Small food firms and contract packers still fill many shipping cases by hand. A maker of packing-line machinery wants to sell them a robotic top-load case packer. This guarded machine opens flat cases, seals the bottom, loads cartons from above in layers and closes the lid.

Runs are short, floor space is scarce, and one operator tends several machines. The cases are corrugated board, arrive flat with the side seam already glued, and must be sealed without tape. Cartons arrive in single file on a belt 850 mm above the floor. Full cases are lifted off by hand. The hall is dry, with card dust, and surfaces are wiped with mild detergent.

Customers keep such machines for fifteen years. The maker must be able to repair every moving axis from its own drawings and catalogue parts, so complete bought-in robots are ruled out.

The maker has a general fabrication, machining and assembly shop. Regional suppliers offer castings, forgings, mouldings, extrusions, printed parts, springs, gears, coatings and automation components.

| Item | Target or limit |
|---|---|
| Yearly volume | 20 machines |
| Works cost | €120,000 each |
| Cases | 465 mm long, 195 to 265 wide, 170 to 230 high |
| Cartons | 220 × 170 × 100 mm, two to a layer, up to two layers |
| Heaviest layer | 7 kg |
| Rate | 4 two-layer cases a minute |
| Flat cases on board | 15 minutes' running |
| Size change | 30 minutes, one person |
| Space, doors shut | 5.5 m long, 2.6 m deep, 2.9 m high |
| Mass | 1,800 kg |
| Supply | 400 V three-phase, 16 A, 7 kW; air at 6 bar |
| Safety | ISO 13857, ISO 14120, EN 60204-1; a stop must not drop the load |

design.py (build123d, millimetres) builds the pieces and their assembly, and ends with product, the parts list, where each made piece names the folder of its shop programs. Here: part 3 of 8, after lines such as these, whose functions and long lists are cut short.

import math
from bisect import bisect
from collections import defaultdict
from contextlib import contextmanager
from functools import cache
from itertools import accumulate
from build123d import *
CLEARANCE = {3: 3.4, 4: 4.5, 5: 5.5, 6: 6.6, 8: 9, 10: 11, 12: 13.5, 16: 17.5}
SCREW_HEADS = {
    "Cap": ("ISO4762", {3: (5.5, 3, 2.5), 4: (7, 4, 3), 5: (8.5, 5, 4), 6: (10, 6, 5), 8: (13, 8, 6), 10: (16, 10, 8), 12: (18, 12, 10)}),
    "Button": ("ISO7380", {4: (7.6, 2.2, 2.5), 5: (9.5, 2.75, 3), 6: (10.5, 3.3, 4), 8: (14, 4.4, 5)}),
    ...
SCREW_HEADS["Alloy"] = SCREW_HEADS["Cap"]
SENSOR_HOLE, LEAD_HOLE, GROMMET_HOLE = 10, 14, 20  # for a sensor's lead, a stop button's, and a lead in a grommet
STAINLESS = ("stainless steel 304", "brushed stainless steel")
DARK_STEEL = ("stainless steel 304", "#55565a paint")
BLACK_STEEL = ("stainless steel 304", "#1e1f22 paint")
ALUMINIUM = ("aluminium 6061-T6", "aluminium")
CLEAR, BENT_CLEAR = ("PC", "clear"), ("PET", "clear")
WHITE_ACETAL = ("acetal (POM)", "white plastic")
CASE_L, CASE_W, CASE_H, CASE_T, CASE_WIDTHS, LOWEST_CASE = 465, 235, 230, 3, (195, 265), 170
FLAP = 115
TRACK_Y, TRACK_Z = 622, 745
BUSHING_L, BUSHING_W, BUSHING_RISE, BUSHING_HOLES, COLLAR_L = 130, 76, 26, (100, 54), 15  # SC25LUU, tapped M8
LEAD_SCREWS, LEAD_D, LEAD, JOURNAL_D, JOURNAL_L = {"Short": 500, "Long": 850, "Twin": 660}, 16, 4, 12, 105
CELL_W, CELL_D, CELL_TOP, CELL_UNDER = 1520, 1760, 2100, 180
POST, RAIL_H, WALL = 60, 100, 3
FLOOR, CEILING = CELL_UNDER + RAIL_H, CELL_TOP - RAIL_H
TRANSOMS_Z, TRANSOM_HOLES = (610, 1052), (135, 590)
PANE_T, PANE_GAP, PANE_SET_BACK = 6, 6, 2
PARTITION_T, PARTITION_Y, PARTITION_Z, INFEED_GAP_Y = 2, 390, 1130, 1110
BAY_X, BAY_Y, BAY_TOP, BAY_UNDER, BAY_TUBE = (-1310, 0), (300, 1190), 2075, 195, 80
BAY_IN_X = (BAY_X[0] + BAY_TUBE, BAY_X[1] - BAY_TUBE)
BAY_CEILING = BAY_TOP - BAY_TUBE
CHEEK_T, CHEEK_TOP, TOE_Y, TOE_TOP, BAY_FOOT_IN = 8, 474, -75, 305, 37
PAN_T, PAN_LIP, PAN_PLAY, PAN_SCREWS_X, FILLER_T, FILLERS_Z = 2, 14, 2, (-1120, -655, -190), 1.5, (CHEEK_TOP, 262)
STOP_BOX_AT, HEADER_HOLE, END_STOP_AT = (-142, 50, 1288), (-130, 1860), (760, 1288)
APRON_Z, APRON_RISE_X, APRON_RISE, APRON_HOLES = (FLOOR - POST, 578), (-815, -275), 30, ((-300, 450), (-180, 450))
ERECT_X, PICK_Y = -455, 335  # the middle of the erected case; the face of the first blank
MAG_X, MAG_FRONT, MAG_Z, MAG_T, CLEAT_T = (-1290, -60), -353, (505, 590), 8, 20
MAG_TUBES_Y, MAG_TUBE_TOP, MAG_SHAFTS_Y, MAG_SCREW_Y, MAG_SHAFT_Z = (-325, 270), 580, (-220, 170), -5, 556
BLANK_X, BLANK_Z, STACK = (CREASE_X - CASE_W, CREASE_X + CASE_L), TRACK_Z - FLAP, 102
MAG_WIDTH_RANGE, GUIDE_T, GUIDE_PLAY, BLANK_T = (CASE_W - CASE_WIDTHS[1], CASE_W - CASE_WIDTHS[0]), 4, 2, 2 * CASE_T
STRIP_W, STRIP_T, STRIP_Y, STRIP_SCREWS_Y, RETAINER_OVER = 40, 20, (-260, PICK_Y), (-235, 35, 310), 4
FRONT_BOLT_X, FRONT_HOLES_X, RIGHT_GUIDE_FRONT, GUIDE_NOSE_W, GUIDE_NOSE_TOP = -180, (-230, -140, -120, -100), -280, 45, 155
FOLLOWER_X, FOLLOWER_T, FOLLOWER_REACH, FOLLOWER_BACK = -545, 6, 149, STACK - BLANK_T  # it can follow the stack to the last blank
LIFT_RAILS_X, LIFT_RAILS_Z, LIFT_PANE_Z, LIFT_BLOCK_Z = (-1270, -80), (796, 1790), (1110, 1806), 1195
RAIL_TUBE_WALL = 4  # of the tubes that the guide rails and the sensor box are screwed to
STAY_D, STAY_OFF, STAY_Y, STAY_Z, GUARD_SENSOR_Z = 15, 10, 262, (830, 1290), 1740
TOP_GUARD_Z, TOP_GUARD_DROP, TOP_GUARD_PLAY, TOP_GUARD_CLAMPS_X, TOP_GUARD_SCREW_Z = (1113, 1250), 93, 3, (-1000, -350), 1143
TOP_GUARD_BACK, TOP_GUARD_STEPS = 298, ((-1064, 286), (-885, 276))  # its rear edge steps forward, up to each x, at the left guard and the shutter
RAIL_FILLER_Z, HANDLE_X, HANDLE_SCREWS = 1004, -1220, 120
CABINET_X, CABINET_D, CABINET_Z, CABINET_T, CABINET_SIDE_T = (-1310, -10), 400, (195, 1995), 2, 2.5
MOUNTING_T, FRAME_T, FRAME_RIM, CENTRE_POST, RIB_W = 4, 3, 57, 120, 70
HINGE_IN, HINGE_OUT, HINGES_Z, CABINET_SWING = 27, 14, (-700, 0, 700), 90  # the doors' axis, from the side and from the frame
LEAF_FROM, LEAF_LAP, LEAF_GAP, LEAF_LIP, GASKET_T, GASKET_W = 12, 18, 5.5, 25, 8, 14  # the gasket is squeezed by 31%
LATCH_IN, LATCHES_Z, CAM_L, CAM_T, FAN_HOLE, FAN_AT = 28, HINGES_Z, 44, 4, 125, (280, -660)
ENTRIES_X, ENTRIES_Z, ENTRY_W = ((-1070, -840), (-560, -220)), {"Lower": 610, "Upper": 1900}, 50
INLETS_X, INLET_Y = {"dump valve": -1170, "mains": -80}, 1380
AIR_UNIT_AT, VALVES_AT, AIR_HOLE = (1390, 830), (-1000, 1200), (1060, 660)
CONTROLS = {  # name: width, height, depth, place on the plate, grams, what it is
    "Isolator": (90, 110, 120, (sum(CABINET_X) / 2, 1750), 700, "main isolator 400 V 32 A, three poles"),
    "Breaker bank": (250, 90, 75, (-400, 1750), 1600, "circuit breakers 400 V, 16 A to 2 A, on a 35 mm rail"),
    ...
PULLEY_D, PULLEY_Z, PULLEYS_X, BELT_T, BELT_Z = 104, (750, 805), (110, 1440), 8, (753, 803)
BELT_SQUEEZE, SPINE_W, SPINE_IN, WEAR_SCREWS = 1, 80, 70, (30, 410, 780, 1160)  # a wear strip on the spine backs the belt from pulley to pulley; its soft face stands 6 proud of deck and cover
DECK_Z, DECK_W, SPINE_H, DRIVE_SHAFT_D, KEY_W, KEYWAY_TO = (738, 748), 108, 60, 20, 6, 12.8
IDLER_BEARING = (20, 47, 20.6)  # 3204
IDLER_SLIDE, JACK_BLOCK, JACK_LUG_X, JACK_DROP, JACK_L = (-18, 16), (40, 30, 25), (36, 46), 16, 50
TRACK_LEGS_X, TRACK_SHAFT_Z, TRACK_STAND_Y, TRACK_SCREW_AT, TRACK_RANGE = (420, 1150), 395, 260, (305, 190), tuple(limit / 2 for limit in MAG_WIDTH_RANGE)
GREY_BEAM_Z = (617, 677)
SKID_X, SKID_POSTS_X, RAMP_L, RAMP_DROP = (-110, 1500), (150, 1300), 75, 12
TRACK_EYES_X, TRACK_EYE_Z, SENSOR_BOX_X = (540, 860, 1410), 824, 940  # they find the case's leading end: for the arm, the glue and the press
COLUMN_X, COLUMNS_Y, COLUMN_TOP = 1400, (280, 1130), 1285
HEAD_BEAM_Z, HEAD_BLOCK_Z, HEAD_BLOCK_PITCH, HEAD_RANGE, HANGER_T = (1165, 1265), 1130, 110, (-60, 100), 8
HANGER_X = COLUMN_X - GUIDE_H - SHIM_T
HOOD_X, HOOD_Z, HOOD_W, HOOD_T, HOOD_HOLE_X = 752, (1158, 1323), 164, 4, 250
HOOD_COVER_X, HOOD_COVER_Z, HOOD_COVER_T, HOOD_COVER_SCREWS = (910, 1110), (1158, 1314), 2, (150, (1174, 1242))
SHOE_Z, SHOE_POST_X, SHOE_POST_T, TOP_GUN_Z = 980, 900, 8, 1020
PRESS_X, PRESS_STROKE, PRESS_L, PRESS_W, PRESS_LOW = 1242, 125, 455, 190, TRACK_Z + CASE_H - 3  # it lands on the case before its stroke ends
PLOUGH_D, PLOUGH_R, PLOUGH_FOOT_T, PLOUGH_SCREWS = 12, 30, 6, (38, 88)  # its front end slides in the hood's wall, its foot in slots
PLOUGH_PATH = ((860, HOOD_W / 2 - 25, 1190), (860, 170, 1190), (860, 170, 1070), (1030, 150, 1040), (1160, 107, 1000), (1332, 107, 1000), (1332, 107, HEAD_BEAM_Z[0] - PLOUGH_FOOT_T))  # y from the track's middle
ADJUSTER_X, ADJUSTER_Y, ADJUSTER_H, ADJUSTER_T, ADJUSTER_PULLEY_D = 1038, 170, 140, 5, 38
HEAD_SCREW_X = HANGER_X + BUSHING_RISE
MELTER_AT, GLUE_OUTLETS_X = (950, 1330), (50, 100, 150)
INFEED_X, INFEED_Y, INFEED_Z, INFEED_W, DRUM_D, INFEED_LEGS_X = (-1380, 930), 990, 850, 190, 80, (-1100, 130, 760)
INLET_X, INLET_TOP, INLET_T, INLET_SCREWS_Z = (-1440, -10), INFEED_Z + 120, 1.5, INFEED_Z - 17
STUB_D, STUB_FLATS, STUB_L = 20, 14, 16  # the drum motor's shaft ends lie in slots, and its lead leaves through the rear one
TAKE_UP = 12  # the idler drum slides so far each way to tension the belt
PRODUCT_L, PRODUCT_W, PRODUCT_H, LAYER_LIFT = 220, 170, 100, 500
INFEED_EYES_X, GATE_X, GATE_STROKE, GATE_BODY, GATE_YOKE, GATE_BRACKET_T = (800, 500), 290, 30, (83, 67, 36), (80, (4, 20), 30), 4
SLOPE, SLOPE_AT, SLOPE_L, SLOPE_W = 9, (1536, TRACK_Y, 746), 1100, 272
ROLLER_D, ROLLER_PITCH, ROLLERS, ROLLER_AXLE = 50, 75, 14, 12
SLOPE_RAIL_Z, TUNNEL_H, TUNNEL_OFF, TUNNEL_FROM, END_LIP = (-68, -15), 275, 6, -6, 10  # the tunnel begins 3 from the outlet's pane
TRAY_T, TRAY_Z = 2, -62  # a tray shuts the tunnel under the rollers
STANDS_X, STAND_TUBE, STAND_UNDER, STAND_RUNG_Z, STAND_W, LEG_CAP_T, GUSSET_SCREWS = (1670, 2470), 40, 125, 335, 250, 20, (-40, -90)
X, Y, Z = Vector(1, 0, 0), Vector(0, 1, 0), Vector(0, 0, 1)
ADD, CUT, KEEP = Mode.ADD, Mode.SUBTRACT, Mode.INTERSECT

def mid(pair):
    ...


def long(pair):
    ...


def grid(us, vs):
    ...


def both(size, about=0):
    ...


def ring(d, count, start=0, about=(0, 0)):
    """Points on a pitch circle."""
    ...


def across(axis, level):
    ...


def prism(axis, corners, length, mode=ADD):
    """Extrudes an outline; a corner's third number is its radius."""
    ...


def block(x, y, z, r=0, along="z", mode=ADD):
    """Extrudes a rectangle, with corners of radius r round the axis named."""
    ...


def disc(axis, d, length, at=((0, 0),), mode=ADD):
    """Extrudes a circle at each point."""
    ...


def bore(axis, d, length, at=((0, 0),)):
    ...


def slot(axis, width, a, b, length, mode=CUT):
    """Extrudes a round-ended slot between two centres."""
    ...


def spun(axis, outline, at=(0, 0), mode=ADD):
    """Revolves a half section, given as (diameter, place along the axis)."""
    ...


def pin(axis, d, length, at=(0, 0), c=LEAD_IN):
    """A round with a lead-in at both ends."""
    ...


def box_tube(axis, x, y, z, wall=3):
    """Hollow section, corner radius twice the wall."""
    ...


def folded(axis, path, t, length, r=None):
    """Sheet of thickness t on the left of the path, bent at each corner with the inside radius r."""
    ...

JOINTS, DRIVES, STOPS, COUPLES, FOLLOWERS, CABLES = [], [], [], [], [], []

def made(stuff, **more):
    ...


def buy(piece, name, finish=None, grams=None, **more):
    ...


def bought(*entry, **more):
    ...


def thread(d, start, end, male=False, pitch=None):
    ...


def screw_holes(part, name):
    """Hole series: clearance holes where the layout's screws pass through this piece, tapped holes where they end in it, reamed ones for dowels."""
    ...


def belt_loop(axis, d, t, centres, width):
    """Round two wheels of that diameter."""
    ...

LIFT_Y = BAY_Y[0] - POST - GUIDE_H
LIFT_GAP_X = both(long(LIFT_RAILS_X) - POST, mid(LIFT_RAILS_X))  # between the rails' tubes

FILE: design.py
@made(BENT_CLEAR)
def make_top_guard():
    """Its ends are notched round the gas springs, and a slot passes the head of the handle's lower screw."""
    (low, top), back, upright = TOP_GUARD_Z, TOP_GUARD_BACK, (LIFT_Y, LIFT_Y + PANE_T)
    left, right = both(long(LIFT_GAP_X) - 2 * (FILLER_T + TOP_GUARD_PLAY), mid(LIFT_GAP_X))
    with BuildPart() as p:
        folded("x", [(LIFT_Y, top), (LIFT_Y, low), (back, low)], PANE_T, (left, right), 8)
        for x in LIFT_GAP_X:
            block(both(2 * (STAY_OFF + TOP_GUARD_PLAY) + STAY_D, x), both(STAY_D + 2 * TOP_GUARD_PLAY, STAY_Y), TOP_GUARD_Z, r=4, mode=CUT)
        for start, (end, y) in zip((left, TOP_GUARD_STEPS[0][0]), TOP_GUARD_STEPS):
            block((start, end), (y, back), TOP_GUARD_Z, mode=CUT)
        for x in TOP_GUARD_CLAMPS_X:
            slot("y", CLEARANCE[8], (x, TOP_GUARD_SCREW_Z), (x, TOP_GUARD_SCREW_Z + TOP_GUARD_DROP), upright)
        slot("y", 13, (HANDLE_X, LIFT_BLOCK_Z - HANDLE_SCREWS / 2), (HANDLE_X, top), upright)
    return p.part


GAS_STAY = "gas spring 45 N, stroke 350, with a friction brake that holds it at any length"


@bought(GAS_STAY, "#1e1f22 paint", 260)
def make_stay_tube():
    """Its eye lies at the origin."""
    with BuildPart() as p:
        pin("z", STAY_D, (12, long(STAY_Z) - 25), c=2)
        disc("z", 8, (0, 12))
        disc("x", 14, 2 * STAY_OFF)
        bore("z", 8.06, (20, long(STAY_Z)))
        screw_holes(p, "Stay tube")
    return p.part


@bought(GAS_STAY, "chrome", 160)
def make_stay_rod():
    with BuildPart() as p:
        pin("z", 8, (24 - long(STAY_Z), 0))
        pin("y", 14, (LIFT_Y - STAY_Y, 8))
        screw_holes(p, "Stay rod")
    return p.part


SENSOR_T = 12


def sensor_body(name):
    with BuildPart() as p:
        block(36, (0, SENSOR_T), 26, r=3, along="y")
        screw_holes(p, name)
    return p.part


@bought("small coded guard switch 24 V, two channels, range 8", "light grey plastic", 40)
def make_guard_sensor():
    with BuildPart() as p:
        add(sensor_body("Guard sensor"))
        bore("y", 7.5, (0, 4), grid(both(22), [0]))
    return p.part


@bought("coded actuator for a small guard switch", "light grey plastic", 30)
def make_guard_magnet():
    return sensor_body("Guard magnet")


@bought("bow handle, 120 centres, M6", "black plastic", 70)
def make_bow_handle():
    with BuildPart() as p:
        prism("x", [(0, -70), (0, -50), (-32, -50, 10), (-32, 50, 10), (0, 50), (0, 70), (-48, 70, 22), (-48, -70, 22)], 22)
        screw_holes(p, "Bow handle")
    return p.part


@made(BENT_CLEAR)
def make_header_pane():
    """Its foot turns forward to the lift pane, and shuts the gap from above"""
    low, front, ear = LIFT_RAILS_Z[1] + 2 - BAY_CEILING, LIFT_Y + 4 - BAY_Y[0], -16
    with BuildPart() as p:
        folded("x", [(front, low), (0, low), (0, 65)], PANE_T, (ear, long(BAY_IN_X) - 10), 8)
        block((ear, 10), (-20, 0), (low, 65), mode=CUT)
        bore("y", GROMMET_HOLE, (-PANE_T, 0), [(HEADER_HOLE[0] - BAY_IN_X[0], HEADER_HOLE[1] - BAY_CEILING)])
        screw_holes(p, "Header pane")
    return p.part


@made(STAINLESS)
def make_end_pane():
    with BuildPart() as p:
        block((-PARTITION_T, 0), (10, long(BAY_Y) - 10), (0, BAY_CEILING - CHEEK_TOP), r=6, along="x")
        block(20, both(INFEED_W + 26, INFEED_Y - BAY_Y[0]), (DRUM_Z - 74 - CHEEK_TOP, INLET_TOP + 5 - CHEEK_TOP), r=3, along="x", mode=CUT)
        bore("x", LEAD_HOLE, (-PARTITION_T, 0), [(END_STOP_AT[0] - BAY_Y[0], END_STOP_AT[1] - CHEEK_TOP)])
        bore("x", GROMMET_HOLE, (-PARTITION_T, 0), [(AIR_HOLE[0] - BAY_Y[0], AIR_HOLE[1] - CHEEK_TOP)])
        screw_holes(p, "End pane")
    return p.part


@made(CLEAR)
def make_return_pane():
    with BuildPart() as p:
        block((-PANE_T, 0), (0, BAY_Y[0] - POST - 2 * PANE_GAP), (0, CELL_TOP - CELL_UNDER - 40))
        screw_holes(p, "Return pane")
    return p.part


@made(STAINLESS)
def make_stop_bracket():
    with BuildPart() as p:
        prism("y", [(-38, -48, 6), (-STOP_BOX_AT[0], -48), (-STOP_BOX_AT[0], 48), (-38, 48, 6)], (0, 4))
        screw_holes(p, "Stop bracket")
    return p.part


STOP_STATION = "emergency stop station, two positive-break contacts, 24 V"


def button_box(name):
    with BuildPart() as p:
        block(74, (-70, 0), 96, r=6, along="y")
        bore("y", 22.5, (-70, -50))
        bore("y", 7, (-70, -66), grid(both(58), both(80)))  # the lid's screws, and its seam
        block(76, both(1, -48), 98, mode=CUT)
        block(72, both(1, -48), 94, r=5, along="y")
        screw_holes(p, name)
    return p.part


@bought(STOP_STATION, "#f5b90f plastic", 180)
def make_stop_box():
    return button_box("Stop box")


@bought(STOP_STATION, "#d8232a plastic", 40)
def make_stop_button():
    with BuildPart() as p:
        spun("y", [(0, 20), (22.4, 20), (22.4, 0), (30, 0), (30, -16), (42, -18), (42, -28), (30, -34), (0, -35)])
    return p.part


@bought("reset station with a lit button, 24 V", "light grey plastic", 200)
def make_reset_box():
    with BuildPart() as p:
        add(button_box("Reset box"))
        spun("y", [(0, -50), (24, -50), (24, -70), (30, -70), (30, -78), (23, -81), (0, -81)])
    return p.part


# ======================================================================================================================
# Magazine
# ======================================================================================================================
@made(STAINLESS)
def make_magazine_side():
    back, high = BAY_Y[0] - MAG_FRONT - MAG_T, long(MAG_Z)
    with BuildPart() as p:
        prism("x", [(0, 0), (0, -high), (back, -high - 60), (back, 0)], MAG_T)
        bore("x", JOURNAL_D + 2, MAG_T, [(MAG_SCREW_Y - MAG_FRONT - MAG_T, MAG_SHAFT_Z - MAG_Z[1])])
        screw_holes(p, "Magazine side")
    return p.part


@made(STAINLESS)
def make_magazine_front():
    with BuildPart() as p:
        block((0, long(MAG_X)), (0, MAG_T), (0, long(MAG_Z)), r=3, along="y")
        screw_holes(p, "Magazine front")
    return p.part


@made(STAINLESS)
def make_corner_cleat():
    """Lies under and behind the front tube."""
    with BuildPart() as p:
        prism("x", [(0, -73), (70, -73, 6), (70, -4, 6), (42, -4), (42, -42, 4), (0, -42)], CLEAT_T)
        screw_holes(p, "Corner cleat")
    return p.part


@made(STAINLESS)
def make_magazine_tube():
    with BuildPart() as p:
        box_tube("x", (0, long(MAG_X) - 2 * MAG_T), 40, (-40, 0))
        screw_holes(p, "Magazine tube")
    return p.part


@made(STAINLESS)
def make_shaft_bridge():
    """Between the cross tubes; it holds the shafts' far ends."""
    with BuildPart() as p:
        block((0, MAG_T), (0, long(MAG_TUBES_Y) - 40), (-46, 0))
        screw_holes(p, "Shaft bridge")
    return p.part


@made(STAINLESS)
def make_fixed_blank_rail():
    with BuildPart() as p:
        box_tube("y", (-50, 0), (0, PICK_Y - MAG_TUBES_Y[0] + 20), (0, BLANK_Z - STRIP_T - MAG_TUBE_TOP))
        screw_holes(p, "Fixed blank rail")
    return p.part


@made(STAINLESS)
def make_moving_blank_rail():
    with BuildPart() as p:
        box_tube("y", (0, 60), (0, PICK_Y - MAG_SHAFTS_Y[0] + 40), (-40, -STRIP_T))
        screw_holes(p, "Moving blank rail")
    return p.part


@made(STAINLESS)
def make_rail_skirt():
    """Shuts the gap between the moving rail and the apron."""
    with BuildPart() as p:
        block((0, 90), (0, 4), (MAG_TUBE_TOP + 2, APRON_Z[1] + APRON_RISE), r=2, along="y")
    return p.part


def sunk_strip(name, wide, length, t, screws_at):
    """A bar along y under z = 0, with its screws' heads flush."""
    head, sunk, _ = SCREW_HEADS["Sunk"][1][6]
    with BuildPart() as p:
        block(wide, length, (-t, 0))
        screw_holes(p, name)
        for y in screws_at:
            spun("z", [(0, 0), (head, 0), (6, -sunk), (0, -sunk)], (0, y), CUT)
    return p.part


@made(WHITE_ACETAL)
def make_rail_strip():
    """The blanks slide on it; its thickness sets the crease to the track's height."""
    return sunk_strip("Rail strip", STRIP_W, STRIP_Y, STRIP_T, STRIP_SCREWS_Y)


@made(STAINLESS)
def make_blank_retainer():
    """Keeps the stack back by the edge of its first blank, which snaps past it."""
    with BuildPart() as p:
        block((-GUIDE_PLAY - RETAINER_OVER, GUIDE_T + 6), (0, 3), 40, r=3, along="y")
    return p.part


@made(STAINLESS)
def make_width_plate():
    with BuildPart() as p:
        block(BUSHING_L, long(MAG_SHAFTS_Y) + BUSHING_W + 4, (0, 8), r=8)
        screw_holes(p, "Width plate")
    return p.part


@made(STAINLESS)
def make_right_blank_guide():
    """The origin is at the first blank's lower corner. Its front edge is folded outward."""
    front, low, top, wide, nose, bend = RIGHT_GUIDE_FRONT - PICK_Y, -42, 255, GUIDE_NOSE_W, GUIDE_NOSE_TOP, 3 * GUIDE_T
    with BuildPart() as p:
        folded("z", [(0, 0), (0, front), (wide, front)], GUIDE_T, (low, top))
        prism("x", [(front, low), (0, low), (0, top), (front + 55, top, 25), (front + bend, nose), (front, nose)], (0, wide), KEEP)
        prism("y", [(0, low), (wide, low, 6), (wide, nose, 15), (bend, nose), (bend, top), (0, top)], (front, 0), KEEP)
        for z in ((42, 118), (164, 212)):
            block((0, GUIDE_T), (front + 62, -45), z, r=18, along="x", mode=CUT)
        screw_holes(p, "Right blank guide")
    return p.part


@made(STAINLESS)
def make_left_blank_guide():
    front, finger = MAG_SHAFTS_Y[0] - 40 - PICK_Y, -365
    with BuildPart() as p:
        prism("x", [(front, -34), (0, -34), (0, 50), (finger, 50, 10), (finger, 258, 12), (finger - 45, 258, 12), (finger - 75, 40, 30), (front, 15, 8)], (-GUIDE_T, 0))
    return p.part


@made(STAINLESS)
def make_blank_follower():
    with BuildPart() as p:
        folded("y", [(-FOLLOWER_REACH, 242), (-FOLLOWER_REACH, 0), (40, 0)], FOLLOWER_T, 90, 2 * FOLLOWER_T)
        screw_holes(p, "Blank follower")
    return p.part


@bought("pack of 17 flat case blanks, white corrugated board", "#ecebef card", 5500, material="card", prop=True)
def make_blank_stack():
    high = CASE_H + 2 * FLAP
    with BuildPart() as p:
        block((0, CASE_L + CASE_W), (-STACK, 0), (0, high))
        for z in ((0, FLAP), (high - FLAP, high)):
            block(both(6, CASE_L), (-STACK, 0), z, mode=CUT)
    return p.part


# ======================================================================================================================
# Cabinet
# ======================================================================================================================
@made(STAINLESS)
def make_cabinet_back():
    """Its top is folded over as the roof."""
    top = long(CABINET_Z) - 8 + CABINET_T
    with BuildPart() as p:
        folded("x", [(CABINET_D, top), (0, top), (0, 0)], CABINET_T, (0, long(CABINET_X)))
        for (a, b), z in grid(ENTRIES_X, ENTRIES_Z.values()):
            slot("y", ENTRY_W, *grid((a - CABINET_X[0], b - CABINET_X[0]), [z - CABINET_Z[0] - 4]), (0, CABINET_T))
        screw_holes(p, "Cabinet back")
    return p.part


@made(STAINLESS)
def make_cabinet_side():
    with BuildPart() as p:
        folded("z", [(45, CABINET_D), (0, CABINET_D), (0, CABINET_T)], CABINET_SIDE_T, long(CABINET_Z) - 8)
        block((0, 45), (CABINET_T, CABINET_D + 10), long(CABINET_Z) - 8, r=CABINET_T, along="x", mode=KEEP)
        screw_holes(p, "Cabinet side")
    return p.part


for row in ENTRIES_Z:
    buy(f"{row} entry", "membrane cable entry strip 56 wide with two fields, IP65", "black rubber", material="rubber")


def make_entry(row):
    """Is squeezed into its slots. Each cable pierces the membrane, which grips and seals it."""
    with BuildPart() as p:
        slot("y", ENTRY_W + 6, (ENTRIES_X[0][0], 0), (ENTRIES_X[-1][1], 0), (0, 3), ADD)
        for xs in ENTRIES_X:
            slot("y", ENTRY_W + 1.2, *grid(xs, [0]), (-6, 0), ADD)
            slot("y", ENTRY_W - 6, *grid(xs, [0]), (-6, -1))
        for run in CABLES:
            for (_, a, _), (_, b, _) in zip(run["through"], run["through"][1:]):
                if b[1] < BAY_Y[1] <= a[1] and a[2] == ENTRIES_Z[row]:
                    bore("y", run["d"], (-6, 3), [(a[0], 0)])
    return p.part


@made(STAINLESS)
def make_cabinet_floor():
    with BuildPart() as p:
        block((0, long(CABINET_X)), (0, CABINET_D), (0, 4), r=3)
        bore("z", 20.5, (0, 4), [(x - CABINET_X[0], INLET_Y - BAY_Y[1]) for x in INLETS_X.values()])
    return p.part


@made(STAINLESS)
def make_plate_pillar():
    with BuildPart() as p:
        pin("y", 25, (0, 30))
        screw_holes(p, "Plate pillar")
    return p.part


@made(("galvanised steel DX51D", "zinc steel"))
def make_mounting_plate():
    with BuildPart() as p:
        block(1040, (0, MOUNTING_T), 1200, r=6, along="y")
        screw_holes(p, "Mounting plate")
    return p.part


UNITS_Y, FRAME_Y = BAY_Y[1] + CABINET_T + 30 + MOUNTING_T, BAY_Y[1] + CABINET_D
WINDOW_H, ISOLATOR_UP = long(CABINET_Z) - 2 * FRAME_RIM, CONTROLS["Isolator"][3][1] - mid(CABINET_Z)


@made(STAINLESS)
def make_cabinet_frame():
    """Is bedded in sealant once the plate is in. The isolator's handle stands on its centre post, so the doors open without it."""
    with BuildPart() as p:
        block(long(CABINET_X), (0, FRAME_T), long(CABINET_Z), r=3, along="y")
        for side in (-1, 1):
            block((side * CENTRE_POST / 2, side * (long(CABINET_X) / 2 - FRAME_RIM)), (0, FRAME_T), WINDOW_H, r=6, along="y", mode=CUT)
        bore("y", 14, (0, FRAME_T), [(0, ISOLATOR_UP)])
        screw_holes(p, "Cabinet frame")
    return p.part

@made(STAINLESS)
def make_frame_rib():
    with BuildPart() as p:
        folded("z", [(RIB_W / 2, -30), (RIB_W / 2, 0), (-RIB_W / 2, 0), (-RIB_W / 2, -30)], CABINET_T, WINDOW_H)
        bore("y", 14, (-CABINET_T, 0), [(0, ISOLATOR_UP)])
        screw_holes(p, "Frame rib")
    return p.part


# A cabinet door, in the coordinates of its hinges: x runs to its free edge and y outward. The other door is the same, turned over.
WINDOW_EDGE = (long(CABINET_X) - CENTRE_POST) / 2 - HINGE_IN
LEAF_X, LEAF_Y, LEAF_H, LATCH_X = (LEAF_FROM, WINDOW_EDGE + LEAF_LAP), LEAF_GAP - HINGE_OUT, WINDOW_H + 2 * LEAF_LAP, WINDOW_EDGE - LATCH_IN


@made(STAINLESS)
def make_cabinet_door():
    """A lip on each of its four edges keeps it flat on the gasket; the corners are open, outside the gasket, and drain."""
    (left, right), (low, top), lip, corner = LEAF_X, both(LEAF_H), LEAF_Y + LEAF_LIP, 3 * CABINET_T
    with BuildPart() as p:
        folded("z", [(left, lip), (left, LEAF_Y), (right, LEAF_Y), (right, lip)], CABINET_T, (low + corner, top - corner))
        folded("x", [(lip, top), (LEAF_Y, top), (LEAF_Y, low), (lip, low)], CABINET_T, (left + corner, right - corner))
        bore("y", 20.5, (LEAF_Y, 0), grid([LATCH_X], LATCHES_Z))
        block(both(FAN_HOLE, FAN_AT[0]), (LEAF_Y, 0), both(FAN_HOLE, FAN_AT[1]), r=2, along="y", mode=CUT)
        screw_holes(p, "Cabinet door")
    return p.part


@bought("self-adhesive foam gasket 14 x 8, EPDM", "black foam", material="foam")
def make_door_gasket():
    with BuildPart() as p:
        for inset, mode in ((4, ADD), (4 + GASKET_W, CUT)):
            block(both(long(LEAF_X) - 2 * inset, mid(LEAF_X)), (LEAF_Y - GASKET_T, LEAF_Y), LEAF_H - 2 * inset, r=24 - inset, along="y", mode=mode)
    return p.part


HINGE = "stainless enclosure hinge, 90 degrees, with stops"


@bought(HINGE, "stainless steel", 90)
def make_hinge_base():
    with BuildPart() as p:
        block((3, 11), (-HINGE_OUT, -10), 60)
        disc("z", 8, 60)
        for end in (-1, 1):
            prism("z", [(-9, -HINGE_OUT), (11, -HINGE_OUT), (11, 9, 8), (-9, 9, 8)], (end * 20.1, end * 30))
            block((-9, 11), (-HINGE_OUT, -8), (end * 30, end * 48))
        screw_holes(p, "Hinge base")
    return p.part


@bought(HINGE, "stainless steel", 90)
def make_hinge_leaf():
    with BuildPart() as p:
        disc("z", 18, 40)
        prism("z", [(3, -10), (9, -10), (LEAF_FROM, -4), (LEAF_FROM, 9), (0, 9)], 40)
        block((-13, 0), 6, 20)
        bore("z", 8.06, 40)
    return p.part


LATCH = "quarter-turn latch M20 for a double-bit key, sealed, with detents"


@bought(LATCH, "chrome", 40, threads=[thread(20, (0, 0, 0), (0, -10, 0), True, 1.5)])
def make_latch_housing():
    """Its shoulder lies on y = 0."""
    with BuildPart() as p:
        spun("y", [(14.06, -10), (20, -10), (20, 0), (28, 0), (26, 5), (14.06, 5)])
        prism("y", [(-1.5, -1.5), (8.9, -1.5), (8.9, 3.7), (3.7, 8.9), (-1.5, 8.9)], (-5.05, -1.95), CUT)
    return p.part


CAM_Y = -CABINET_T - LEAF_GAP - FRAME_T


@bought(LATCH, "chrome", 20)
def make_latch_insert():
    with BuildPart() as p:
        spun("y", [(0, CAM_Y), (14, CAM_Y), (14, 0), (6, 0), (6, 5), (0, 5)])
        block(12, (0, 4), 2.5)
        block((0, 8.5), (-5, -2), 3)
        block(8, (CAM_Y - CAM_T + 0.2, CAM_Y), 8)
        screw_holes(p, "Latch insert")
    return p.part


@bought("cam 45 with lead-in ramps for a quarter-turn latch, square hole 8", "zinc steel", material="steel")
def make_latch_cam():
    with BuildPart() as p:
        slot("y", 18, (0, 0), (CAM_L - 9, 0), (CAM_Y - CAM_T, CAM_Y), ADD)
        for side in (-1, 1):  # the ramps that draw the door on to its gasket
            prism("x", [(CAM_Y, side * 2), (CAM_Y, side * 9), (CAM_Y - 3, side * 9)], (12, CAM_L), CUT)
        block(8.06, (CAM_Y - CAM_T, CAM_Y), 8.06, mode=CUT)
    return p.part


def louvred_filter(name, depth):
    """Its grille lies on y = 0, and covers the mat."""
    with BuildPart() as p:
        block(FAN_HOLE + 35, (0, 12), FAN_HOLE + 35, r=8, along="y")
        block(FAN_HOLE - 1, (-depth, 0), FAN_HOLE - 1, r=3, along="y")
        bore("y", FAN_HOLE - 9, (-depth, 8))
        for k in range(-4, 5):
            block(FAN_HOLE - 9, (6, 12), both(5, 12 * k), mode=CUT)
        screw_holes(p, name)
    return p.part


@bought("filter fan 24 V 10 W, 100 m3/h, IP54, with its seal", "light grey plastic", 700)
def make_filter_fan():
    return louvred_filter("Filter fan", 60)


@bought("outlet filter, IP54, with its seal", "light grey plastic", 250)
def make_outlet_filter():
    return louvred_filter("Outlet filter", 16)


SHAFT_SQUARE = 6


@bought("rotary handle for the isolator, lockable, with a self-aligning coupling and a square shaft 6", "#d8232a plastic", 200)
def make_isolator_handle():
    with BuildPart() as p:
        block(66, (0, 12), 66, r=6, along="y")
        block(16, (12, 36), 60, r=6, along="y")
        block(SHAFT_SQUARE, (UNITS_Y + CONTROLS["Isolator"][2] - 15 - FRAME_Y - FRAME_T, 1), SHAFT_SQUARE)
        screw_holes(p, "Isolator handle")
    return p.part


CLAMPED_X = [-230 - 16 * k for k in range(8)]
CLAMP_X, CLAMP_Z, TERMINAL_Y = (CLAMPED_X[-1], CLAMPED_X[0]), 676, BAY_Y[1] + 60


@bought("strain relief bar with elastic jaws, for eight cables", "black plastic", 120)
def make_cable_clamp():
    with BuildPart() as p:
        block(long(CLAMP_X) + 24, (0, TERMINAL_Y - UNITS_Y + 12), 24, r=3, along="y")
        block(long(CLAMP_X) + 60, (0, 4), 24, r=3, along="y")
        bore("z", 10, 24, [(x - mid(CLAMP_X), TERMINAL_Y - UNITS_Y) for x in CLAMPED_X])
        screw_holes(p, "Cable clamp")
    return p.part


for unit, (*_, grams, sold_as) in CONTROLS.items():
    buy(unit, sold_as, "light grey plastic", grams)


def make_control_unit(unit):
    w, h, depth, *_ = CONTROLS[unit]
    with BuildPart() as p:
        block(w, (0, 4), h + 36, r=3, along="y")
        prism("x", [(0, -h / 2), (0.7 * depth, -h / 2), (0.7 * depth, -h / 3), (depth, -h / 3), (depth, h / 3), (0.7 * depth, h / 3), (0.7 * depth, h / 2), (0, h / 2)], w)
        if unit == "Valve island":  # its two silencers, and the bowl of its vacuum filter
            disc("x", 24, (-w / 2 - 50, -w / 2), grid([depth / 2], both(50)))
            disc("y", 44, (depth, depth + 40), [(w / 2 - 40, 0)])
        if unit == "Isolator":
            block(SHAFT_SQUARE + 0.2, (depth - 18, depth), SHAFT_SQUARE + 0.2, mode=CUT)
            spun("y", [(0, depth - 6), (SHAFT_SQUARE, depth - 6), (SHAFT_SQUARE + 12, depth), (0, depth)], mode=CUT)
        screw_holes(p, unit)
    return p.part


# ======================================================================================================================
# Case track
# ======================================================================================================================
@made(STAINLESS)
def make_belt_deck():
    with BuildPart() as p:
        slot("z", DECK_W, (0, 0), (long(PULLEYS_X), 0), (0, long(DECK_Z)), ADD)
        slot("z", CLEARANCE[10], *grid(IDLER_SLIDE, [0]), (0, long(DECK_Z)))  # the idler slides here to tension the belt
        bore("z", 50.3, (0, long(DECK_Z)), [(long(PULLEYS_X), 0)])
        screw_holes(p, "Belt deck")
    return p.part


@made(STAINLESS)
def make_jack_block():
    """Lies under the deck, on the idler's screw."""
    with BuildPart() as p:
        block(*JACK_BLOCK[:2], (-JACK_BLOCK[2], 0))
        screw_holes(p, "Jack block")
    return p.part


@made(STAINLESS)
def make_jack_lug():
    half, low = JACK_BLOCK[1] / 2, -2 * JACK_DROP
    with BuildPart() as p:
        prism("x", [(-half, 0), (-half, low, 6), (half, low, 6), (half, 0)], JACK_LUG_X)
        screw_holes(p, "Jack lug")
    return p.part


@made(STAINLESS)
def make_belt_spine():
    with BuildPart() as p:
        box_tube("x", (0, long(PULLEYS_X) - 2 * SPINE_IN), SPINE_W, (0, SPINE_H))
        screw_holes(p, "Belt spine")
    return p.part


@made(WHITE_ACETAL)
def make_wear_strip():
    return sunk_strip("Wear strip", long(BELT_Z), (0, long(PULLEYS_X) - 2 * SPINE_IN), (PULLEY_D - SPINE_W) / 2, WEAR_SCREWS)


@made(STAINLESS)
def make_eye_bracket():
    with BuildPart() as p:
        block(44, (0, 4), (DECK_Z[1] + SPINE_H + 3 - TRACK_EYE_Z, 14), r=3, along="y")
        screw_holes(p, "Eye bracket")
    return p.part


@bought("sensor junction box 24 V, four M8 sockets", "light grey plastic", 110)
def make_sensor_box():
    with BuildPart() as p:
        block(90, (-22, 0), 48, r=4, along="y")
        block(56, (-22, -21), 34, r=2, along="y", mode=CUT)
        screw_holes(p, "Sensor box")
    return p.part


@made(STAINLESS)
def make_belt_cover():
    """The belt runs between it and the deck, and can't walk off."""
    with BuildPart() as p:
        slot("z", DECK_W, (0, 0), (long(PULLEYS_X), 0), (0, 3), ADD)
        screw_holes(p, "Belt cover")
    return p.part


@made(ALUMINIUM)
def make_drive_pulley():
    """It goes on warm: at 100 C its bore is 0.035 wider, so no force passes through the gearmotor."""
    high = long(PULLEY_Z)
    with BuildPart() as p:
        spun("z", [(DRIVE_SHAFT_D + 1, 0), (PULLEY_D - 1, 0), (PULLEY_D, 0.5), (PULLEY_D, high - 0.5), (PULLEY_D - 1, high), (DRIVE_SHAFT_D, high), (DRIVE_SHAFT_D, 0.5)])
        block((0, KEYWAY_TO), KEY_W, (0, high), mode=CUT)  # DIN 6885 keyway
    return p.part


@made(ALUMINIUM)
def make_idler_pulley():
    high, seat, deep = long(PULLEY_Z), IDLER_BEARING[1] - 0.02, 38
    with BuildPart() as p:
        spun("z", [(seat + 1, 0), (PULLEY_D - 1, 0), (PULLEY_D, 0.5), (PULLEY_D, high - 0.5), (PULLEY_D - 1, high), (41, high), (41, deep), (seat, deep), (seat, 0.5)])
    return p.part


@made(STAINLESS)
def make_idler_axle():
    seat, shoulder = IDLER_BEARING[0] + 0.01, PULLEY_Z[0] + 38 - IDLER_BEARING[2] - DECK_Z[1]
    with BuildPart() as p:
        spun("z", [(0, 0), (26, 0), (26, shoulder), (seat, shoulder), (seat, shoulder + 20), (seat - 1, shoulder + 20.5), (0, shoulder + 20.5)])
        screw_holes(p, "Idler axle")
    return p.part


@bought("double-row ball bearing 3204-2RS", "steel", 70)
def make_idler_inner_ring():
    with BuildPart() as p:
        disc("z", 30, (0, IDLER_BEARING[2]))
        bore("z", IDLER_BEARING[0], (0, IDLER_BEARING[2]))
    return p.part


@bought("double-row ball bearing 3204-2RS", "steel", 90)
def make_idler_outer_ring():
    with BuildPart() as p:
        pin("z", IDLER_BEARING[1], (0, IDLER_BEARING[2]))
        bore("z", 30.04, (0, IDLER_BEARING[2]))
    return p.part


GEARMOTOR = "servo gearmotor 400 V 250 W, 20:1, with encoder and keyed output"


@bought(GEARMOTOR, "#23408e paint", 2400)
def make_belt_gearhead():
    with BuildPart() as p:
        block(92, 92, (-10, 0), r=10)
        disc("z", 76, (-80, 0))
        disc("z", 50, (0, 4))
        bore("z", DRIVE_SHAFT_D + 5.04, (-30, 4))
        screw_holes(p, "Belt gearhead")
    return p.part


@bought(GEARMOTOR, "#1e1f22 paint", 3400)
def make_belt_motor():
    with BuildPart() as p:
        pin("z", 76, (-130, -80), c=2)
        prism("z", ring(84, 8, 22.5), (-270, -130))
    return p.part


@bought(GEARMOTOR, "steel", 300)
def make_belt_drive_shaft():
    shoulder = PULLEY_Z[0] - DECK_Z[0]
    with BuildPart() as p:
        disc("z", DRIVE_SHAFT_D + 5, (-29.95, shoulder))
        pin("z", DRIVE_SHAFT_D + 0.02, (shoulder - 1, shoulder + 50))
        block((0, DRIVE_SHAFT_D / 2 + 2.5), KEY_W - 0.03, (shoulder + 4, shoulder + 44))
    return p.part


@bought("flat belt 50 x 2970, 12 N/mm at 1% of stretch, with a 6 mm face of sponge rubber, endless", "#d9536a rubber", 800, material="rubber")
def make_side_belt():
    return belt_loop("z", PULLEY_D, BELT_T, ((0, 0), (long(PULLEYS_X), 0)), (0, long(BELT_Z)))


@made(STAINLESS)
def make_sliding_leg():
    with BuildPart() as p:
        box_tube("z", 40, POST, (0, DECK_Z[0] - TRACK_SHAFT_Z - BUSHING_RISE - 8))
    return p.part


@made(("stainless steel 304", "#6c7480 paint"))
def make_track_beam():
    with BuildPart() as p:
        box_tube("x", (0, long(TRACK_LEGS_X) - 40), 40, (0, long(GREY_BEAM_Z)), RAIL_TUBE_WALL)
        screw_holes(p, "Track beam")
    return p.part


@made(STAINLESS)
def make_leg_plate():
    with BuildPart() as p:
        block((TRACK_SCREW_AT[0] - TRACK_LEGS_X[0] - 36, 44), BUSHING_L, (0, 8), r=8)
        screw_holes(p, "Leg plate")
    return p.part


@made(STAINLESS)
def make_shaft_stand():
    high = TRACK_SHAFT_Z - FLOOR
    with BuildPart() as p:
        prism("y", [(-45, 0), (45, 0), (28, high + 28, 15), (-28, high + 28, 15)], 10)
        screw_holes(p, "Shaft stand")
    return p.part


@made(STAINLESS)
def make_screw_stand():
    high = TRACK_SHAFT_Z - FLOOR
    with BuildPart() as p:
        prism("y", [(-55, 0), (55, 0), (55, high + 40, 10), (15, high + 95, 10), (-55, high + 95, 10)], 10)
        bore("y", JOURNAL_D + 2, 10, [(0, high)])
        screw_holes(p, "Screw stand")
    return p.part


@made(STAINLESS)
def make_case_skid():
    with BuildPart() as p:
        box_tube("x", (0, long(SKID_X)), 100, (-50, 0))
    return p.part


@made(STAINLESS)
def make_skid_ramp():
    """Takes the glued bottom over from the long paddles."""
    with BuildPart() as p:
        folded("y", [(0, 0), (-25, 0), (-RAMP_L, -RAMP_DROP)], 3, 88)
    return p.part


@made(STAINLESS)
def make_skid_post():
    with BuildPart() as p:
        box_tube("z", POST, POST, (0, TRACK_Z - 50 - FLOOR))
    return p.part


OPEN_CASE = "erected case with its first layer, white corrugated board"


@bought(OPEN_CASE, "#ecebef card", 2770, material="card", prop=True)
def make_open_case():
    with BuildPart() as p:
        block(CASE_L, CASE_W, (0, CASE_H + FLAP))
        block(CASE_L - 2 * CASE_T, CASE_W - 2 * CASE_T, (INFEED_Z - TRACK_Z, CASE_H + FLAP), mode=CUT)
        for x in both(CASE_L):
            block(both(8, x), CASE_W, (CASE_H, CASE_H + FLAP), mode=CUT)
    return p.part


@bought(OPEN_CASE, "#ecebef card", 15, material="card", prop=True)
def make_short_flap():
    """Its crease lies along y; it folds toward +x."""
    with BuildPart() as p:
        block((-CASE_T, 0), CASE_W - 8, (0, FLAP))
    return p.part


@bought("filled and glued case, white corrugated board", "#ecebef card", 5300, material="card", prop=True)
def make_closed_case():
    with BuildPart() as p:
        block((-CASE_L, 0), CASE_W, (0, CASE_H))
        block((-CASE_L, 0), 3, (CASE_H - CASE_T, CASE_H), mode=CUT)
    return p.part


# ======================================================================================================================
# Closing head
# ======================================================================================================================
@made(BLACK_STEEL)
def make_head_column():
    with BuildPart() as p:
        box_tube("z", (0, POST), POST, (0, COLUMN_TOP - FLOOR), RAIL_TUBE_WALL)
        screw_holes(p, "Head column")
    return p.part


@made(STAINLESS)
def make_head_hanger():
    """The front one also carries the nut."""
    with BuildPart() as p:
        top, low, nut = HEAD_BEAM_Z[1] - HEAD_BLOCK_Z, -HEAD_BLOCK_PITCH - 32, ADJUSTER_Y - COLUMNS_Y[0]
        prism("x", [(nut - 34, -32, 8), (-34, low, 8), (34, low, 8), (34, top, 8), (-34, top, 8), (nut - 34, 30, 8)], (-HANGER_T, 0))
        screw_holes(p, "Head hanger")
    return p.part


@made(STAINLESS)
def make_head_beam():
    with BuildPart() as p:
        box_tube("y", (-POST, 0), (-50, long(COLUMNS_Y) + 50), (0, long(HEAD_BEAM_Z)))
        screw_holes(p, "Head beam")
    return p.part


HOOD_L, HOOD_NOSE = HANGER_X - HANGER_T - POST - HOOD_X, [(0, -long(HOOD_Z)), (75, -long(HOOD_Z)), (0, 58 - long(HOOD_Z))]
PLOUGH_HOLE = (PLOUGH_PATH[0][0] - HOOD_X, PLOUGH_PATH[0][2] - HOOD_Z[1])


@made(STAINLESS)
def make_hood_side():
    with BuildPart() as p:
        block((0, HOOD_L), (HOOD_W / 2 - HOOD_T, HOOD_W / 2), (-long(HOOD_Z), -HOOD_T))
        prism("y", HOOD_NOSE, 2 * HOOD_W, CUT)
        bore("y", PLOUGH_D + 1, 2 * HOOD_W, [PLOUGH_HOLE])
    return p.part


@made(STAINLESS)
def make_head_hood():
    with BuildPart() as p:
        folded("x", [(HOOD_W / 2, 0), (-HOOD_W / 2, 0), (-HOOD_W / 2, -long(HOOD_Z))], HOOD_T, (0, HOOD_L))
        prism("y", HOOD_NOSE, 2 * HOOD_W, CUT)
        bore("y", PLOUGH_D + 1, 2 * HOOD_W, [PLOUGH_HOLE])
        bore("z", 40, (-HOOD_T, 0), [(HOOD_HOLE_X, 0)])
        block(both(HOOD_COVER_SCREWS[0] - 30, mid(HOOD_COVER_X) - HOOD_X), (-HOOD_W / 2, 0), both(100, mid(HOOD_COVER_Z) - HOOD_Z[1]), r=12, along="y", mode=CUT)
        screw_holes(p, "Head hood")
    return p.part


@made(STAINLESS)
def make_hood_cover():
    """Over the hand hole to the top gun's hose."""
    with BuildPart() as p:
        block(HOOD_COVER_X, (-HOOD_COVER_T, 0), HOOD_COVER_Z, r=4, along="y")
        screw_holes(p, "Hood cover")
    return p.part


@made(STAINLESS)
def make_shoe_post():
    with BuildPart() as p:
        block(SHOE_POST_T, 60, (0, HOOD_Z[1] - HOOD_T - SHOE_Z - 4))
        screw_holes(p, "Shoe post")
    return p.part


@made(STAINLESS)
def make_tucking_shoe():
    """Lays the leading short flap down, and takes the trailing one over from the arm's tool. The glue falls beside its tongue."""
    side = [(-200, 45), (8, 45, 3), (8, 12, 6), (105, 12, 10)]
    with BuildPart() as p:
        folded("y", [(-165, 70), (-80, 0), (110, 0)], 4, 90)
        prism("z", side + [(x, -y, *r) for x, y, *r in side[::-1]], (0, 80), KEEP)
    return p.part


def plough_path(side):
    start = Vector(PLOUGH_PATH[0])
    return [Vector(x - start.X, side * (y - start.Y), z - start.Z) for x, y, z in PLOUGH_PATH]


def plough(side):
    """Leans a long flap in by 35 degrees, clear of the gun; the press plate shuts it."""
    with BuildPart() as p:
        with BuildLine() as path:
            FilletPolyline(*plough_path(side), radius=PLOUGH_R)
        with BuildSketch(Plane.XZ):
            Circle(PLOUGH_D / 2)
        sweep(path=path.wire())
    return p.part


@made(STAINLESS)
def make_front_plough():
    return plough(-1)


@made(STAINLESS)
def make_rear_plough():
    return plough(1)


@made(STAINLESS)
def make_plough_foot():
    """The rod stands at the origin."""
    with BuildPart() as p:
        block(40, (-12, PLOUGH_SCREWS[1] + TRACK_RANGE[1] + 12), (-PLOUGH_FOOT_T, 0), r=8)
        for y in PLOUGH_SCREWS:
            slot("z", CLEARANCE[6], *grid([0], [y + limit for limit in TRACK_RANGE]), (-PLOUGH_FOOT_T, 0))
    return p.part


PRESS = "guided cylinder, bore 25, stroke 125, two reed switches"
PRESS_BODY_L, PRESS_REST = PRESS_STROKE + 50, HOOD_Z[1] - HOOD_T - PRESS_LOW - PRESS_STROKE


@bought(PRESS, "aluminium", 1700)
def make_press_cylinder():
    """Hangs from z = 0."""
    with BuildPart() as p:
        block(120, 46, (-PRESS_BODY_L, 0), r=4)
        bore("z", 16.06, (-PRESS_BODY_L, -20), grid(both(80), [0]))
        bore("z", 22, (-PRESS_BODY_L + 12, -20), grid(both(80), [0]))
        screw_holes(p, "Press cylinder")
    return p.part


@bought(PRESS, "steel", 900)
def make_press_yoke():
    head = 12 - PRESS_BODY_L + PRESS_STROKE
    with BuildPart() as p:
        block(120, 44, (4 - PRESS_REST, 14 - PRESS_REST), r=4)
        disc("z", 16, (10 - PRESS_REST, head), grid(both(80), [0]))
        disc("z", 21, (head, -20), grid(both(80), [0]))
        screw_holes(p, "Press yoke")
    return p.part


@made(STAINLESS)
def make_press_plate():
    with BuildPart() as p:
        folded("x", [(-PRESS_W / 2, 24), (-PRESS_W / 2, 0), (PRESS_W / 2, 0), (PRESS_W / 2, 24)], 4, PRESS_L)
        screw_holes(p, "Press plate")
    return p.part


GUARD_X = (ADJUSTER_X + 55 - HEAD_SCREW_X, 40)


@made(STAINLESS)
def make_adjuster_side():
    with BuildPart() as p:
        folded("x", [(-36, ADJUSTER_H - ADJUSTER_T), (-36, ADJUSTER_T), (-62, ADJUSTER_T)], ADJUSTER_T, GUARD_X)
        screw_holes(p, "Adjuster side")
    return p.part


@made(STAINLESS)
def make_adjuster_guard():
    """Over the belt from the hand spindle to the lead screw, whose bearing it carries."""
    with BuildPart() as p:
        folded("x", [(62, ADJUSTER_T), (36, ADJUSTER_T), (36, ADJUSTER_H), (-36, ADJUSTER_H)], ADJUSTER_T, GUARD_X)
        bore("z", JOURNAL_D + 2, (100, ADJUSTER_H))
        screw_holes(p, "Adjuster guard")
    return p.part


@made(STAINLESS)
def make_adjuster_back():
    with BuildPart() as p:
        block((-50, 55), (55 - ADJUSTER_T, 55), (0, ADJUSTER_H - ADJUSTER_T))
    return p.part


@made(STAINLESS)
def make_adjuster_box():
    with BuildPart() as p:
        folded("x", [(55, ADJUSTER_H), (-55, ADJUSTER_H), (-55, 0)], ADJUSTER_T, (-50, 55))
        bore("z", JOURNAL_D + 2, (100, ADJUSTER_H))
        screw_holes(p, "Adjuster box")
    return p.part


@bought("timing pulley HTD 5M, 24 teeth, bore 12", "aluminium", 70)
def make_adjuster_pulley():
    with BuildPart() as p:
        d = ADJUSTER_PULLEY_D
        spun("z", [(JOURNAL_D, -10), (d + 6, -10), (d + 6, -8.5), (d, -8.5), (d, 8.5), (d + 6, 8.5), (d + 6, 10), (28, 10), (28, 22), (JOURNAL_D, 22)])
        screw_holes(p, "Adjuster pulley")
    return p.part


@bought("timing belt HTD 835-5M-15", "black rubber", 45, material="rubber")
def make_adjuster_belt():
    return belt_loop("z", ADJUSTER_PULLEY_D, 2.5, ((0, 0), (HEAD_SCREW_X - ADJUSTER_X, 0)), 15)


@bought("on-demand hot melt unit 400 V 3 kW with thermostat, thermal fuse and pellet inlet", "#3c4046 paint", 32000)
def make_glue_melter():
    with BuildPart() as p:
        prism("y", [(-200, 0), (200, 0), (200, 220, 20), (120, 330, 20), (-200, 330, 20)], 260)
        block(460, 220, (0, 6), r=8)
        pin("z", 110, (300, 400), (-80, 0), 6)
        disc("y", 26, (-160, 0), [(x, 80) for x in GLUE_OUTLETS_X])
        screw_holes(p, "Glue melter")
    return p.part


# ======================================================================================================================
# Product infeed
# ======================================================================================================================
DRUM_Z = INFEED_Z - 2 - DRUM_D / 2
GATE_Z = DRUM_Z + 68 + GATE_BRACKET_T


@made(DARK_STEEL)
def make_infeed_side():
    with BuildPart() as p:
        block((-50, long(INFEED_X) + 50), 4, (-68, 68), r=20, along="y")
        slot("y", CLEARANCE[10], (-TAKE_UP, 0), (TAKE_UP, 0), 4)
        block((long(INFEED_X) - STUB_D / 2, long(INFEED_X) + 50), 4, STUB_FLATS + 0.3, mode=CUT)
        screw_holes(p, "Infeed side")
    return p.part


@made(STAINLESS)
def make_infeed_bed():
    with BuildPart() as p:
        half, top = INFEED_W / 2, DRUM_D / 2 - 0.5
        folded("x", [(half, 0), (half, top), (-half, top), (-half, 0)], 2, (60, long(INFEED_X) - 60), 3)
        screw_holes(p, "Infeed bed")
    return p.part


@made(STAINLESS)
def make_infeed_saddle():
    with BuildPart() as p:
        block(80, INFEED_W + 12, (-8, 0), r=6)
    return p.part


@made(STAINLESS)
def make_infeed_leg():
    with BuildPart() as p:
        box_tube("z", POST, POST, (0, DRUM_Z - 68 - 8 - FLOOR))
    return p.part


@made(STAINLESS)
def make_infeed_stop():
    with BuildPart() as p:
        block((0, 6), INFEED_W, (0, 70), r=3, along="x")
    return p.part


@made(STAINLESS)
def make_gate_bracket():
    """Lies on the front side's face, y = 0, and carries the gate's cylinder on z = 0."""
    with BuildPart() as p:
        folded("x", [(0, INLET_SCREWS_Z - 10 - GATE_Z), (0, 0), (-GATE_BODY[1] - 24, 0)], GATE_BRACKET_T, GATE_BODY[0], GATE_BRACKET_T + 1)
        screw_holes(p, "Gate bracket")
    return p.part


GATE = "guided cylinder, bore 20, stroke 30, rubber-faced yoke, fixed regulator 2.5 bar, two reed switches"
GATE_RODS = grid(both(54), [GATE_BODY[2] / 2])


@bought(GATE, "aluminium", 480)
def make_gate_cylinder():
    """Stands on z = 0 with its front on y = 0, and pushes toward +y."""
    wide, length, high = GATE_BODY
    with BuildPart() as p:
        block(wide, (-length, 0), (0, high), r=3, along="y")
        bore("y", 10.06, (-12, 0), GATE_RODS)
        bore("y", 14, (-24 - GATE_STROKE, -12), GATE_RODS)
        screw_holes(p, "Gate cylinder")
    return p.part


@bought(GATE, "steel", 260)
def make_gate_yoke():
    with BuildPart() as p:
        block(*GATE_YOKE[:2], both(GATE_YOKE[2], GATE_BODY[2] / 2), r=3, along="y")
        disc("y", 10, (-12 - GATE_STROKE, GATE_YOKE[1][0]), GATE_RODS)
        disc("y", 13, (-24 - GATE_STROKE, -12 - GATE_STROKE), GATE_RODS)
    return p.part


@made(STAINLESS)
def make_inlet_tunnel():
    half = INFEED_W / 2 + 4 + INLET_T
    with BuildPart() as p:
        folded("x", [(half, INLET_SCREWS_Z - 7), (half, INLET_TOP), (-half, INLET_TOP), (-half, INLET_SCREWS_Z - 7)], INLET_T, INLET_X)
        screw_holes(p, "Inlet tunnel")
    return p.part


@made(STAINLESS)
def make_nip_guard():
    """Round the idler drum, where it stands outside the bay."""
    low, end = -DRUM_D / 2 - 16, -TAKE_UP - DRUM_D / 2 - 10
    with BuildPart() as p:
        folded("y", [(end, DRUM_D / 2 - 6), (end, low), (BAY_X[0] + 40 - INFEED_X[0], low)], 2, INFEED_W)
    return p.part


@made(STAINLESS)
def make_stub_keeper():
    """Shuts the slot behind a shaft end of the drum motor."""
    with BuildPart() as p:
        block((STUB_D / 2, STUB_D / 2 + 24), 4, 70, r=4, along="y")
        screw_holes(p, "Stub keeper")
    return p.part


def drum_shaft(name, stubs=False):
    with BuildPart() as p:
        pin("y", STUB_D, INFEED_W + 2 * STUB_L * stubs)
        disc("y", 40, INFEED_W - 40)
        if stubs:
            for side, face in grid((-1, 1), (-1, 1)):
                block(STUB_D, (side * INFEED_W / 2, side * INFEED_W), (face * STUB_FLATS / 2, face * STUB_D), mode=CUT)
            bore("y", 10.5, (0, INFEED_W))
        screw_holes(p, name)
    return p.part


def drum_shell():
    with BuildPart() as p:
        pin("y", DRUM_D, INFEED_W - 6)
        bore("y", 20.04, INFEED_W)
        bore("y", DRUM_D - 8, INFEED_W - 39.9)
    return p.part


DRUM_MOTOR, IDLER_DRUM = "drum motor 80 x 184, 400 V 70 W, geared", "idler drum 80 x 184 with sealed bearings"


@bought(DRUM_MOTOR, "steel", 1450)
def make_drum_motor_shaft():
    return drum_shaft("Drum motor shaft", stubs=True)


@bought(DRUM_MOTOR, "stainless steel", 2300)
def make_drum_motor_shell():
    return drum_shell()


@bought(IDLER_DRUM, "steel", 700)
def make_idler_drum_shaft():
    return drum_shaft("Idler drum shaft")


@bought(IDLER_DRUM, "stainless steel", 1200)
def make_idler_drum_shell():
    return drum_shell()


@bought("food-grade conveyor belt 180 x 4870, spliced in place", "#2f5f9e rubber", 1500, material="rubber")
def make_infeed_belt():
    return belt_loop("y", DRUM_D, 2, ((0, 0), (long(INFEED_X), 0)), INFEED_W - 10)


@bought("layer of two cartons of product", "#b9b4ab card", 2500, material="card", prop=True)
def make_product_layer():
    with BuildPart() as p:
        block(2 * PRODUCT_L, PRODUCT_W, (0, PRODUCT_H), r=2, along="x")
        block(2, PRODUCT_W, (4, PRODUCT_H), mode=CUT)
    return p.part


# ======================================================================================================================
# Discharge
# ======================================================================================================================
ROLLERS_X = [mid((0, SLOPE_L)) + (k - (ROLLERS - 1) / 2) * ROLLER_PITCH for k in range(ROLLERS)]
SLOPE_FRAME = Pos(SLOPE_AT) * Rot(0, SLOPE, 0)
TAN_SLOPE = math.tan(math.radians(SLOPE))


def rail_underside(x):
    """Height of the rails' underside above the floor."""
    return SLOPE_AT[2] + SLOPE_RAIL_Z[0] / math.cos(math.radians(SLOPE)) - (x - SLOPE_AT[0]) * TAN_SLOPE


@made(STAINLESS)
def make_roller_rail():
    """The front one; the rear one is the same, turned end for end."""
    with BuildPart() as p:
        folded("x", [(-26, SLOPE_RAIL_Z[0]), (3, SLOPE_RAIL_Z[0]), (3, SLOPE_RAIL_Z[1])], 3, SLOPE_L)
        screw_holes(p, "Roller rail")
    return p.part


ROLLER = "gravity roller 50 x 260 with ball bearings, axle tapped M6"


@bought(ROLLER, "#23408e plastic", 190)
def make_roller_axle():
    with BuildPart() as p:
        pin("y", ROLLER_AXLE, SLOPE_W - 6)
        for end in (-1, 1):
            disc("y", 36, (end * (SLOPE_W / 2 - 4), end * (SLOPE_W / 2 - 14)))
        screw_holes(p, "Roller axle")
    return p.part


@bought(ROLLER, "stainless steel", 480)
def make_roller_shell():
    with BuildPart() as p:
        pin("y", ROLLER_D, SLOPE_W - 12, c=1.5)
        bore("y", 36.06, SLOPE_W)
        disc("y", 40, SLOPE_W - 28.1)
        bore("y", ROLLER_AXLE + 2, SLOPE_W)
    return p.part


@made(STAINLESS)
def make_end_tie():
    """Its lip stops the case, and its foot runs up the slope as the tray."""
    with BuildPart() as p:
        folded("y", [(8 - SLOPE_L, TRAY_Z), (TRAY_T, TRAY_Z), (TRAY_T, END_LIP)], TRAY_T, SLOPE_W - 6)
    return p.part


@made(STAINLESS)
def make_discharge_tie():
    top = rail_underside(CELL_W)
    with BuildPart() as p:
        folded("y", [(50, top - 50 * TAN_SLOPE), (0, top), (0, TRANSOMS_Z[0] + 4)], 4, SLOPE_W + 40)
        screw_holes(p, "Discharge tie")
    return p.part


@made(STAINLESS)
def make_stand_gusset():
    """Its top edge lies under a rail; the origin is over the leg."""
    with BuildPart() as p:
        prism("y", [(-100, 100 * TAN_SLOPE), (-100, -10, 8), (-20, -112, 15), (20, -112, 15), (95, -45, 8), (95, -95 * TAN_SLOPE)], 4)
        prism("y", [(u, v - u * TAN_SLOPE) for u, v in ((-25, 1), (-25, -10), (25, -10), (25, 1))], 4, CUT)
        bore("y", CLEARANCE[6], 4, [(u, -18 - u * TAN_SLOPE) for u in both(156)])
        with BuildSketch(across("y", -2), mode=Mode.PRIVATE) as arc:  # the leg swings about its upper screw
            with BuildLine():
                swing = CenterArc((0, GUSSET_SCREWS[0]), long(GUSSET_SCREWS), -112, 44)
            SlotArc(swing, CLEARANCE[6])
        extrude(arc.sketch, 4, dir=Y, mode=CUT)
        screw_holes(p, "Stand gusset")
    return p.part


def stand_leg(x, name):
    with BuildPart() as p:
        box_tube("z", STAND_TUBE, STAND_TUBE, (0, round(rail_underside(x)) - 15 - STAND_UNDER - LEG_CAP_T))
        screw_holes(p, name)
    return p.part


@made(STAINLESS)
def make_tall_leg():
    return stand_leg(STANDS_X[0], "Tall leg")


@made(STAINLESS)
def make_short_leg():
    return stand_leg(STANDS_X[1], "Short leg")


@made(STAINLESS)
def make_stand_rung():
    with BuildPart() as p:
        box_tube("y", STAND_TUBE, STAND_W - STAND_TUBE, (0, STAND_TUBE))
    return p.part
